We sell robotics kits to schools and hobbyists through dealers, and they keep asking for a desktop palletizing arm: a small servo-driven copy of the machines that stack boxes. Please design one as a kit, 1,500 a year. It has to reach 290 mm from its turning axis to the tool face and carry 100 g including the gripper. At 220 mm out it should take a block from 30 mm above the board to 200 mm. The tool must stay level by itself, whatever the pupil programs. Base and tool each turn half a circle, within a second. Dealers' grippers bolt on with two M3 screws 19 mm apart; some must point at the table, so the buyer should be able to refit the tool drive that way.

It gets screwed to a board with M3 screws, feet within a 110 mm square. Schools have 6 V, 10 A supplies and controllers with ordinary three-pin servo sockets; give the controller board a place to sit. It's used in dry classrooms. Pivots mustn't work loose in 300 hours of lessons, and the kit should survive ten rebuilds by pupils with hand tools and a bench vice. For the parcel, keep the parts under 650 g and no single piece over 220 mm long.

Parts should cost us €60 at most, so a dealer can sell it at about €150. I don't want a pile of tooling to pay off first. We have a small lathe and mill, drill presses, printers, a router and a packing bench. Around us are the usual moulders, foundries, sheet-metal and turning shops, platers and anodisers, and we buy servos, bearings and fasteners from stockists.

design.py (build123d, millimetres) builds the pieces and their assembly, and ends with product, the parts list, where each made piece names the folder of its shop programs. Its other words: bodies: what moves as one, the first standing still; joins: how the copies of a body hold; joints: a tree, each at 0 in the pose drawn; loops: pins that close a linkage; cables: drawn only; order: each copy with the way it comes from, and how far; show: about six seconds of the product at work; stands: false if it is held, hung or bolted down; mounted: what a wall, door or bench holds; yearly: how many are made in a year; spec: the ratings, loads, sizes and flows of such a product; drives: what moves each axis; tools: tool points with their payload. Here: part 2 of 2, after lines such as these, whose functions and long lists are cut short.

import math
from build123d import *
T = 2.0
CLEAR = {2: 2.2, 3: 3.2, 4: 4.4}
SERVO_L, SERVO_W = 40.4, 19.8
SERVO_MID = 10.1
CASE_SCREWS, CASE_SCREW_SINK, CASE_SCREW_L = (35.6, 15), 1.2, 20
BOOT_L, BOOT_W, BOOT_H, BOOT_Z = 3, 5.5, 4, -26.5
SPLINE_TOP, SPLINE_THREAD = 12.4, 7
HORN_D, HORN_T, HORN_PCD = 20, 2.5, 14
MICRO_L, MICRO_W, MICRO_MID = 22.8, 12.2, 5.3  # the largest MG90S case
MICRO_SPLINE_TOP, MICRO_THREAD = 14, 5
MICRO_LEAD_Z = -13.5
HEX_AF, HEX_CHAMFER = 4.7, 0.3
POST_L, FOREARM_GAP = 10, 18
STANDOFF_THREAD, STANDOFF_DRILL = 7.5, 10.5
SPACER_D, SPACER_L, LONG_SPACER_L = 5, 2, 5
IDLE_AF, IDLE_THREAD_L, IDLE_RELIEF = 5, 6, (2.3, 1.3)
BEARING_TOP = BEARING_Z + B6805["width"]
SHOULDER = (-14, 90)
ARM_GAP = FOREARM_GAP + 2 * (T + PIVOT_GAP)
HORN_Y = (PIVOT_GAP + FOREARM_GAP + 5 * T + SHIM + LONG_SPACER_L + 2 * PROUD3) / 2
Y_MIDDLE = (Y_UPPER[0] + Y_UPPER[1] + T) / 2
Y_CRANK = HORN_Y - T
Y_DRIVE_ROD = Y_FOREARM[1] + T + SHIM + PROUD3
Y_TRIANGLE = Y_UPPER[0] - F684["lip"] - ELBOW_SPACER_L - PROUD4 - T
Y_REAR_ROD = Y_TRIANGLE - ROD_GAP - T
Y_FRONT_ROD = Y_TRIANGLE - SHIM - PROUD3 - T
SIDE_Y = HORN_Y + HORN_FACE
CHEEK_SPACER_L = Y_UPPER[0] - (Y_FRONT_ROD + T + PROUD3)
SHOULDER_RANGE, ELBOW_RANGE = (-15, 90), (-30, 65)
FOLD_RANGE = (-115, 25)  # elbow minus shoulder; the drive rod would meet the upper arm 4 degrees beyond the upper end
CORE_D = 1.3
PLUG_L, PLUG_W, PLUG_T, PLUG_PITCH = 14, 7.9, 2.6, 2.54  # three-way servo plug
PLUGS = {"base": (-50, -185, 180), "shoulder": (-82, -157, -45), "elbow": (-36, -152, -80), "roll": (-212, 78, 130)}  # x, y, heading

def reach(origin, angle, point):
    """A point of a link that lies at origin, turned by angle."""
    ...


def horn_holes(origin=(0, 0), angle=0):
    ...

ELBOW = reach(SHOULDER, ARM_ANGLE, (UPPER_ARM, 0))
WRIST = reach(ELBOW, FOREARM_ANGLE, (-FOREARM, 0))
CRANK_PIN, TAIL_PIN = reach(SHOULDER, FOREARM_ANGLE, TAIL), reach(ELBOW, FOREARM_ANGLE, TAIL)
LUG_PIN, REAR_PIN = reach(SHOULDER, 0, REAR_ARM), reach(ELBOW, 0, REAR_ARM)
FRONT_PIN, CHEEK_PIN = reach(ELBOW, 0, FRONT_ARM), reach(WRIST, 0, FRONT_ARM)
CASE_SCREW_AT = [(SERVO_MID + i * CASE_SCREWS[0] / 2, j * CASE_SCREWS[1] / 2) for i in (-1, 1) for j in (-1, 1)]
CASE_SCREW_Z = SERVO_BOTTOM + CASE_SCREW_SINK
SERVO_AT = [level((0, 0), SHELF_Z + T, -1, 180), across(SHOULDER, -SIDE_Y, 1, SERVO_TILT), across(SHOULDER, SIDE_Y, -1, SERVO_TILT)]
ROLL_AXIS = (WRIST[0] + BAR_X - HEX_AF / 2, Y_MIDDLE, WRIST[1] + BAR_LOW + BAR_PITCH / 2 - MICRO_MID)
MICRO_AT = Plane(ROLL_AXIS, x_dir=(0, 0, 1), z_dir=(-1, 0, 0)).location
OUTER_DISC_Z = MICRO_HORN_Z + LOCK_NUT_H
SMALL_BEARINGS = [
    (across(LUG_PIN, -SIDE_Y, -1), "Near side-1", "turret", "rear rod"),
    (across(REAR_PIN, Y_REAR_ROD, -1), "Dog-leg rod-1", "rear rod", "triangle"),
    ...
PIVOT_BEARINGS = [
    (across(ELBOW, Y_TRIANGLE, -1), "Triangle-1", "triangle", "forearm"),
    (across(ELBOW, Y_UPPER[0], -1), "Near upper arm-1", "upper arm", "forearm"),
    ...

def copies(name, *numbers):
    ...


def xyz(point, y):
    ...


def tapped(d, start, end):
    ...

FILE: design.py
def made(folder, material="aluminium 6061-T6", finish="aluminium"):
    return {"folder": folder, "material": material, "finish": finish}


def stock_standoff(length, grams):
    ends = [(0, length)] if length < 2 * STANDOFF_THREAD else [(0, STANDOFF_THREAD), (length, length - STANDOFF_THREAD)]
    return {"bought": f"brass hexagon pillar, M3 female both ends, {HEX_AF} AF, {length:g} long", "finish": "brass", "material": "brass C360", "grams": grams,
            "threads": [tapped(3, (0, 0, a), (0, 0, b)) for a, b in ends]}


def stock_spacer(length, grams):
    return {"bought": f"round brass spacer {CLEAR[3]}x{SPACER_D}x{length:g}, nickel-plated", "finish": "nickel", "material": "brass C360", "grams": grams}


def rings(kind, *numbers):
    return [f"{kind} {ring} ring-{n}" for n in numbers for ring in ("outer", "inner")]


def hinge(name, on, moves, at, axis=(0, -1, 0), **more):
    return {"name": name, "type": "hinge", "on": on, "moves": moves, "at": at, "axis": list(axis), **more}


def put(names, way=None, travel=30):
    names = [names] if isinstance(names, str) else names
    return {"put": names, "from": list(way), "travel": travel} if way else {"put": names}


def group(name, *steps):
    return {"group": name, "steps": list(steps)}


def lead(plug, body, exit_at, exit_way, flat, way_points):
    """The brown, red and orange cores of one flat lead, from its servo to its plug."""
    x, y, heading = PLUGS[plug]
    into, side = Vector(*reach((0, 0), heading, (1, 0))), Vector(*reach((0, 0), heading, (0, 1)))
    end = Vector(x, y, PLUG_T / 2)
    path = [(body, Vector(exit_at)), *[(b, Vector(p)) for b, p in way_points], ("base", end)]
    ways = [Vector(exit_way)] + [((b[1] - m[1]).normalized() + (m[1] - a[1]).normalized()).normalized() for a, m, b in zip(path, path[1:], path[2:])] + [into]
    widths = [Vector(flat)]
    for way in ways[1:]:
        widths.append((widths[-1] - way * widths[-1].dot(way)).normalized())
    twist = widths[-1].get_signed_angle(side * math.copysign(1, widths[-1].dot(side)), into)
    widths = [w.rotate(Axis((0, 0, 0), way), twist * k / (len(ways) - 1)) for k, (w, way) in enumerate(zip(widths, ways))]
    pitches = [CORE_D] * (len(path) - 1) + [PLUG_PITCH]
    return [{"d": CORE_D, "finish": colour, "through": [[b, list(p + w * pitch * k), list(way)] for (b, p), way, w, pitch in zip(path, ways, widths, pitches)]}
            for k, colour in ((-1, "#5a2a1a plastic"), (0, "#d0201a plastic"), (1, "#f08a2a plastic"))]


def lead_exit(at, x, z):
    """Where a servo's lead leaves, its way, and the way across its cores."""
    plane = Plane(at)
    return plane.from_local_coords((x, 0, z)), -plane.x_dir, plane.y_dir


UP, DOWN, NEAR, FAR, FRONT, REAR = (0, 0, 1), (0, 0, -1), (0, -1, 0), (0, 1, 0), (-1, 0, 0), (1, 0, 0)
BOOT_END = SERVO_MID - SERVO_L / 2 - BOOT_L
SERVO = "hobby servo MG996R 4.8-6 V 2.5 A stall"
MICRO = "micro servo MG90S 4.8-6 V 1 A stall"
SMALL, PIVOT = "flanged ball bearing F683ZZ 3x7x3", "flanged ball bearing F684ZZ 4x9x4"

bodies = {
    "base": [],
    "turret": ["Turntable outer ring-1", "Clamp ring-1", "Floor plate-1", "Shelf-1", "Near side-1", "Far side-1", *copies("Screw M3x16", 1, 2, 3), *copies("Nut", *range(5, 10)),
               *copies("Shelf standoff", 1, 2, 3, 4), *copies("Screw M3x6", *range(1, 9)), *copies("Screw M3x8", 5, 6, 7, 8),
               *copies("Servo case", 1, 2, 3), *copies("Case screw", *range(1, 13)), *copies("Screw M4x8", *range(1, 13))],
    "upper arm": ["Servo output-2", "Disc horn-2", "Centre screw-2", *copies("Screw M3x6", 9, 10, 11, 12), "Near upper arm-1", "Far upper arm-1",
                  *copies("Arm standoff", 1, 2), *copies("Screw M3x8", 9, 10, 11, 12)],
    "crank": ["Servo output-3", "Disc horn-3", *copies("Screw M3x6", 13, 14, 15, 16), "Crank-1", "Idle axle-1"],
    "forearm": [*copies("Forearm plate", 1, 2), *copies("Forearm standoff", 1, 2, 3), *copies("Screw M3x8", *range(13, 18)), *copies("Pivot shim", 1, 2, 3, 4),
                "Elbow spacer-1", "Screw M4x16-1", "Axle nut-1", *copies("Screw M4x8", 13, 14, 15), "Rod shim-2", "Screw M3x10-1"],
    "drive rod": ["Dog-leg rod-2", "Long spacer-5", "Screw M3x14-5", "Nut-11"],
    "rear rod": ["Dog-leg rod-1", "Spacer-1", "Screw M3x12-5", "Lock nut-1"],
    "triangle": ["Triangle-1", "Spacer-2", "Screw M3x12-6", "Lock nut-2", "Rod shim-1", "Screw M3x8-18", "Nut-10"],
    "front rod": ["Front rod-1"],
    "wrist": ["Near cheek-1", "Far cheek-1", *copies("Wrist bar", 1, 2), *copies("Screw M3x8", 19, 20, 21, 22), "Micro servo case-1", *copies("Screw M2x6", 1, 2),
              "Cheek spacer-1", "Screw M3x16-4", "Lock nut-3"],
    "tool": ["Micro servo output-1", "Micro horn-1", "Horn screw-1", *copies("Tool disc", 1, 2), *copies("Screw M2x6", 3, 4), *copies("Disc nut", 1, 2), *copies("Screw M3x14", 6, 7),
             *copies("Lock nut", 4, 5), *copies("Nut", 12, 13)],
}
# The small bearings go in to their flanges with retaining compound, which holds them when the fit is at its loosest; only the press is named
joins = [["Hub-1", "Turntable inner ring-1", "press"], ["Turntable outer ring-1", "Floor plate-1", "press"],
         *[[f"Disc horn-{n}", f"Servo output-{n}", "press"] for n in (1, 2, 3)], ["Micro horn-1", "Micro servo output-1", "press"]]
for kind, rows in (("Small", SMALL_BEARINGS), ("Pivot", PIVOT_BEARINGS)):
    for n, (_, plate, outer_body, inner_body) in enumerate(rows, 1):
        bodies[outer_body].append(f"{kind} outer ring-{n}")
        bodies[inner_body].append(f"{kind} inner ring-{n}")
        joins.append([f"{kind} outer ring-{n}", plate, "press"])


def servo_steps(n, way):
    """Servo n into its window, and its ear screws (past the lead's boot). It comes shut: its case screws are put in here"""
    aside = Plane(SERVO_AT[n - 1]).x_dir
    return [group(f"servo {n}", put([f"Servo case-{n}", f"Servo output-{n}"]), put(copies("Case screw", *range(4 * n - 3, 4 * n + 1)), way)),
            put(f"@servo {n}", way),
            {"put": copies("Screw M4x8", 4 * n - 3, 4 * n - 2), "path": [list(Vector(way) * 10), list(aside * -10), list(Vector(way) * 30)]},
            put(copies("Screw M4x8", 4 * n - 1, 4 * n), way, 45)]


# The arm is stacked up from the near side to the far one. Each shim and spacer goes onto its screw first, and each fork is closed last.
# The near side is the datum. The far side slides in on the idle axle; its flange, and the ears of the elbow and base servos, are tightened
# only once their axis has been swung through its range.
# Ear screws take 0.6 N m, which is what the plastic ears bear; M4 axles 1.2 N m, and the near elbow's, with its two bearings, a nut as well.
# Threadlocker goes on the axles, the horns' centre screws, the idle axle, the clamp ring's screws, the tail's pin
# and the plain nuts at pivots; no join names it
order = [
    put("Floor plate-1"),
    group("turntable", put("Hub-1"), put(["Turntable outer ring-1", "Turntable inner ring-1"], DOWN)),
    put("@turntable", DOWN), put("Clamp ring-1", DOWN), put(copies("Screw M3x16", 1, 2, 3), DOWN), put("Nut-5", UP),
    group("near side", put("Near side-1"), put(rings("Small", 1), NEAR), *servo_steps(2, NEAR), put("Disc horn-2", FAR), put("Centre screw-2", FAR)),
    put("@near side", UP), put(copies("Screw M3x8", 5, 6), DOWN), put(copies("Nut", 6, 7), UP, 10),
    put(copies("Shelf standoff", 1, 3, 4), UP), put(copies("Screw M3x6", 1, 3, 4), DOWN),
    group("base drive", put("Shelf-1"), *servo_steps(1, UP),
          group("base horn", put("Disc horn-1"), put("Horn shim-1", UP)), put("@base horn", DOWN), put("Centre screw-1", DOWN)),
    {"put": ["@base drive"], "path": [[0, 0, 16], [0, 70, 0]]},
    put(copies("Screw M3x6", 5, 7, 8), UP, 45),
    put("Screw M3x12-5", NEAR), put("Spacer-1", FAR),
    group("near arm",
          put("Triangle-1"), put(rings("Pivot", 1), NEAR),
          group("rear rod", put("Dog-leg rod-1"), put(rings("Small", 2), NEAR), put("Screw M3x12-6", NEAR), put("Spacer-2", FAR)),
          put("@rear rod", NEAR), put("Lock nut-2", FAR),
          put("Screw M4x16-1", NEAR), put("Elbow spacer-1", FAR),
          group("near plate", put("Near upper arm-1"), put(rings("Pivot", 2), NEAR), put(copies("Arm standoff", 1, 2), FAR), put(copies("Screw M3x8", 9, 10), NEAR)),
          put("@near plate", FAR), put("Pivot shim-1", FAR),
          group("forearm", put("Forearm plate-1"), put(copies("Forearm standoff", 1, 2, 3), FAR), put(copies("Screw M3x8", 13, 14, 15), NEAR)),
          put("@forearm", FAR), put("Axle nut-1", FAR)),
    put("@near arm", FAR, 60), put(copies("Screw M3x6", 9, 10, 11, 12), FAR), put("Lock nut-1", FAR),
    put("Forearm plate-2", FAR), put(copies("Screw M3x8", 16, 17), FAR),
    group("far arm", put("Far upper arm-1"), put(rings("Small", 7), NEAR), put(rings("Pivot", 3), FAR), put("Screw M4x8-13", FAR), put("Pivot shim-2", NEAR)),
    put("@far arm", FAR), put(copies("Screw M3x8", 11, 12), FAR),
    group("drive rod", put("Dog-leg rod-2"), put(rings("Small", 6), FAR), put("Screw M3x10-1", FAR), put("Rod shim-2", NEAR)),
    put("@drive rod", FAR),
    group("far side",
          put("Far side-1"), *servo_steps(3, FAR), put("Disc horn-3", NEAR), put("Idle axle-1", NEAR),
          group("crank", put("Crank-1"), put(rings("Small", 5), FAR), put("Screw M3x14-5", FAR), put("Long spacer-5", NEAR)),
          put("@crank", NEAR), put(copies("Screw M3x6", 13, 14, 15, 16), NEAR)),
    put("@far side", FAR, 60), put("Nut-11", NEAR, 8),
    put("Nut-8", FRONT), put("Nut-9", REAR, 60), put(copies("Screw M3x8", 7, 8), DOWN),
    put("Shelf standoff-2", FRONT), put("Screw M3x6-2", DOWN), put("Screw M3x6-6", UP, 15),
    put("Hub disc-1", DOWN), put(copies("Screw M3x12", 1, 2, 3, 4), DOWN),
    group("pedestal", put("Pedestal-1"), put(copies("Screw M3x14", 1, 2, 3, 4), DOWN), put(copies("Long spacer", 1, 2, 3, 4), UP)),
    put("@pedestal", DOWN),
    put("Foot-1", NEAR), put("Foot-2", FAR), put(copies("Screw M3x8", 1, 2), NEAR), put(copies("Screw M3x8", 3, 4), FAR),
    put(copies("Nut", 1, 2), FAR, 8), put(copies("Nut", 3, 4), NEAR, 8),
    group("wrist",
          group("roll servo", put(["Micro servo case-1", "Micro servo output-1"]), put("Wrist bar-1", DOWN), put("Wrist bar-2", UP), put(copies("Screw M2x6", 1, 2), FRONT)),
          put("@roll servo"),
          group("flange", put("Tool disc-1"), put("Micro horn-1", FRONT), put(copies("Screw M2x6", 3, 4), REAR), put(copies("Disc nut", 1, 2), FRONT),
                put(copies("Screw M3x14", 6, 7), REAR), put(copies("Lock nut", 4, 5), FRONT), put("Tool disc-2", FRONT), put(copies("Nut", 12, 13), FRONT)),
          put("@flange", FRONT), put("Horn screw-1", FRONT),
          group("near cheek", put("Near cheek-1"), put(rings("Pivot", 4), NEAR), put("Screw M4x8-14", NEAR), put("Pivot shim-3", FAR)),
          put("@near cheek", NEAR), put(copies("Screw M3x8", 19, 20), NEAR)),
    put("@wrist", NEAR, 40),
    group("front rod", put("Front rod-1"), put(rings("Small", 3, 4), NEAR), put(["Screw M3x8-18", "Screw M3x16-4"], NEAR), put(["Rod shim-1", "Cheek spacer-1"], FAR)),
    put("@front rod", NEAR), put("Lock nut-3", FAR), {"put": ["Nut-10"], "path": [[0, 3, 0], [0, 0, 20]]},
    group("far cheek", put("Far cheek-1"), put(rings("Pivot", 5), FAR), put("Screw M4x8-15", FAR), put("Pivot shim-4", NEAR)),
    put("@far cheek", FAR), put(copies("Screw M3x8", 21, 22), FAR),
    put(copies("Plug", 1, 2, 3, 4), UP),
]

product = {
    "name": "Alloy palletizing servo arm kit",
    "yearly": 1500,
    "pieces": {
        "Foot": made("foot", "aluminium 5052-H32"),
        "Pedestal": made("pedestal", "aluminium 5052-H32"),
        "Near side": made("near_side", "aluminium 5052-H32"),
        "Far side": made("far_side", "aluminium 5052-H32"),
        **{name: made(name.lower().replace(" ", "_").replace("-", "_")) for name in (
            "Hub", "Hub disc", "Clamp ring", "Floor plate", "Shelf", "Near upper arm", "Far upper arm", "Crank",
            "Dog-leg rod", "Front rod", "Triangle", "Forearm plate", "Near cheek", "Far cheek", "Tool disc")},
        "Wrist bar": made("wrist_bar", "brass C360", "brass"),
        "Idle axle": {**made("idle_axle", "free-cutting steel 11SMnPb30", "blackened steel"),
                      "threads": [{**tapped(3, (0, 0, -IDLE_RELIEF[1]), (0, 0, -IDLE_THREAD_L)), "male": True}]},
        "Shelf standoff": stock_standoff(POST_L, 1),
        "Forearm standoff": stock_standoff(FOREARM_GAP, 1.9),
        "Arm standoff": stock_standoff(ARM_GAP, 3),
        "Spacer": stock_spacer(SPACER_L, 0.2),
        "Long spacer": stock_spacer(LONG_SPACER_L, 0.5),
        "Cheek spacer": stock_spacer(CHEEK_SPACER_L, 0.6),
        "Elbow spacer": {"bought": "spacer washer 4x6x1.5", "finish": "steel", "material": "stainless steel 304", "grams": 0.18},
        "Disc horn": {"bought": "aluminium disc horn 20 mm, 25T spline, 4 x M3", "finish": "aluminium", "material": "aluminium 6061-T6", "grams": 2,
                      "threads": [tapped(3, (x, y, 0), (x, y, -HORN_T)) for x, y in horn_holes()]},
        "Servo case": {"bought": SERVO, "finish": "black plastic", "grams": 51,
                       "threads": [tapped(2, (x, y, CASE_SCREW_Z), (x, y, CASE_SCREW_Z + CASE_SCREW_L + 2)) for x, y in CASE_SCREW_AT]},
        "Servo output": {"bought": SERVO, "finish": "brass", "grams": 1.2, "threads": [tapped(3, (0, 0, SPLINE_TOP), (0, 0, SPLINE_TOP - SPLINE_THREAD))]},
        "Case screw": {"bought": "ISO7045 M2x20", "finish": "zinc steel"},
        "Micro servo case": {"bought": MICRO, "finish": "#45203c plastic", "grams": 12},
        "Micro servo output": {"bought": MICRO, "finish": "brass", "grams": 0.9, "threads": [tapped(2.5, (0, 0, MICRO_SPLINE_TOP), (0, 0, MICRO_SPLINE_TOP - MICRO_THREAD))]},
        "Micro horn": {"bought": "two-armed horn, 20T spline", "finish": "black plastic", "material": "PA6", "grams": 0.4},
        "Horn screw": {"bought": "ISO7045 M2.5x5", "finish": "zinc steel"},
        "Centre screw": {"bought": "ISO7380 M3x6", "finish": "blackened steel"},
        "Turntable inner ring": {"bought": "BEARING 6805", "finish": "steel"},
        "Turntable outer ring": {"bought": "BEARING 6805", "finish": "steel"},
        "Small outer ring": {"bought": SMALL, "finish": "steel", "material": "bearing steel 100Cr6", "grams": 0.4},
        "Small inner ring": {"bought": SMALL, "finish": "steel", "material": "bearing steel 100Cr6", "grams": 0.15},
        "Pivot outer ring": {"bought": PIVOT, "finish": "steel", "material": "bearing steel 100Cr6", "grams": 0.8},
        "Pivot inner ring": {"bought": PIVOT, "finish": "steel", "material": "bearing steel 100Cr6", "grams": 0.35},
        "Pivot shim": {"bought": "shim washer 4x6x0.5", "finish": "steel", "material": "stainless steel 304", "grams": 0.06},
        "Rod shim": {"bought": "shim washer 3x5x0.5", "finish": "steel", "material": "stainless steel 304", "grams": 0.05},
        "Horn shim": {"bought": "shim washer 3x5x0.3, from a set of 0.1 to 1", "finish": "steel", "material": "stainless steel 304", "grams": 0.03},
        **{f"Screw {size}": {"bought": f"ISO4762 {size}", "finish": "blackened steel"} for size in ("M2x6", "M3x6", "M3x8", "M3x10", "M3x12", "M3x14", "M3x16", "M4x8", "M4x16")},
        "Nut": {"bought": "ISO4032 M3", "finish": "zinc steel"},
        "Axle nut": {"bought": "ISO4032 M4", "finish": "zinc steel"},
        "Disc nut": {"bought": "ISO4032 M2", "finish": "zinc steel"},
        "Lock nut": {"bought": "ISO10511 M3", "finish": "zinc steel"},
        "Plug": {"bought": "three-way keyed plug, 2.54 mm, 3 A", "finish": "black plastic", "grams": 0.6},
    },
    "bodies": bodies,
    "joins": joins,
    "joints": [
        hinge("base", "base", "turret", [0, 0, BEARING_TOP], UP, range=[-90, 90]),
        hinge("shoulder", "turret", "upper arm", xyz(SHOULDER, -HORN_Y), range=list(SHOULDER_RANGE)),
        # The crank sets the forearm's angle to the ground, so the two servos limit each other, as on every palletizer:
        # the controller keeps elbow minus shoulder within the forearm pivot's range, and the wrist off the table.
        hinge("elbow", "turret", "crank", xyz(SHOULDER, HORN_Y), range=list(ELBOW_RANGE)),
        hinge("forearm pivot", "upper arm", "forearm", xyz(ELBOW, Y_MIDDLE), range=list(FOLD_RANGE)),
        hinge("crank pin", "crank", "drive rod", xyz(CRANK_PIN, Y_CRANK)),
        hinge("triangle pivot", "forearm", "triangle", xyz(ELBOW, Y_TRIANGLE)),
        hinge("rear rod foot", "turret", "rear rod", xyz(LUG_PIN, -SIDE_Y + T)),
        hinge("front rod head", "triangle", "front rod", xyz(FRONT_PIN, Y_FRONT_ROD)),
        hinge("wrist pitch", "forearm", "wrist", xyz(WRIST, Y_MIDDLE)),
        hinge("roll", "wrist", "tool", list(ROLL_AXIS), FRONT, range=[-90, 90]),
    ],
    "loops": [
        {"between": ["drive rod", "forearm"], "at": xyz(TAIL_PIN, Y_DRIVE_ROD), "axis": list(NEAR)},
        {"between": ["rear rod", "triangle"], "at": xyz(REAR_PIN, Y_REAR_ROD), "axis": list(NEAR)},
        {"between": ["front rod", "wrist"], "at": xyz(CHEEK_PIN, Y_FRONT_ROD), "axis": list(NEAR)},
    ],
    # At 6 V; rated is half of the stall torque.
    "drives": [
        *[{"joint": joint, "by": [f"Servo case-{n}", f"Servo output-{n}"], "rated": 0.54, "peak": 1.08, "speed": 350} for n, joint in enumerate(("base", "shoulder", "elbow"), 1)],
        {"joint": "roll", "by": ["Micro servo case-1", "Micro servo output-1"], "rated": 0.1, "peak": 0.2, "speed": 500},
    ],
    "tools": [{"on": "Tool disc-2", "at": [ROLL_AXIS[0] - OUTER_DISC_Z - T, *ROLL_AXIS[1:]], "payload_kg": 0.1}],
    # One rail: 4.8 to 6 V, 8.5 A with all servos stalled, from the buyer's controller, whose fuse and switch cut the drives. The kit ends at the plugs.
    # Each servo holds its own driver board and potentiometer. Cores: brown ground, red supply, orange pulse (0.5 to 2.5 ms every 20 ms).
    # Base: Plug-1, 2.5 A. Shoulder: Plug-2, 2.5 A. Elbow: Plug-3, 2.5 A. Roll: Plug-4, 1 A. There is no brake, fan or other sensor.
    "cables": [
        *lead("base", "turret", *lead_exit(SERVO_AT[0], BOOT_END, BOOT_Z),
              [("turret", (29, -3, 62)), ("turret", (56, -12, 53)), ("turret", (78, -32, 47)), ("turret", (65, -62, 29)), ("turret", (36, -98, 6)), ("base", (22, -135, 3)), ("base", (-8, -172, 3))]),
        *lead("shoulder", "turret", *lead_exit(SERVO_AT[1], BOOT_END, BOOT_Z),
              [("turret", (-34, -61, 94)), ("turret", (-31, -66, 68)), ("turret", (-30, -70, 28)), ("turret", (-56, -64, 11)), ("base", (-96, -108, 18)), ("base", (-92, -143, 8))]),
        *lead("elbow", "turret", *lead_exit(SERVO_AT[2], BOOT_END, BOOT_Z),
              [("turret", (-50, 50, 96)), ("turret", (-85, 20, 74)), ("turret", (-91, -15, 43)), ("turret", (-77, -68, 8)), ("base", (-47, -122, 5))]),
        *lead("roll", "wrist", *lead_exit(MICRO_AT, MICRO_MID - MICRO_L / 2, MICRO_LEAD_Z),
              [("wrist", (-119, -2, 128)), ("turret", (-226, 46, 40)), ("base", (-210, 58, 11))]),
    ],
    "order": order,
    "show": [
        {"move": {"base": 45, "shoulder": 60, "elbow": 25}, "seconds": 1.3},
        {"move": {"shoulder": 75, "elbow": 45, "roll": 60}, "seconds": 0.8},
        {"move": {"shoulder": 25, "elbow": 0}, "seconds": 0.9},
        {"move": {"base": -50, "roll": -60}, "seconds": 1.2},
        {"move": {"shoulder": 65, "elbow": 40}, "seconds": 0.9},
        {"move": {"base": 0, "shoulder": 0, "elbow": 0, "roll": 0}, "seconds": 1.3},
    ],
    "stands": False,
    "mounted": copies("Foot", 1, 2),  # by four M3 screws of the buyer's
    "spec": {"grams": 560, "volts": 6},
}
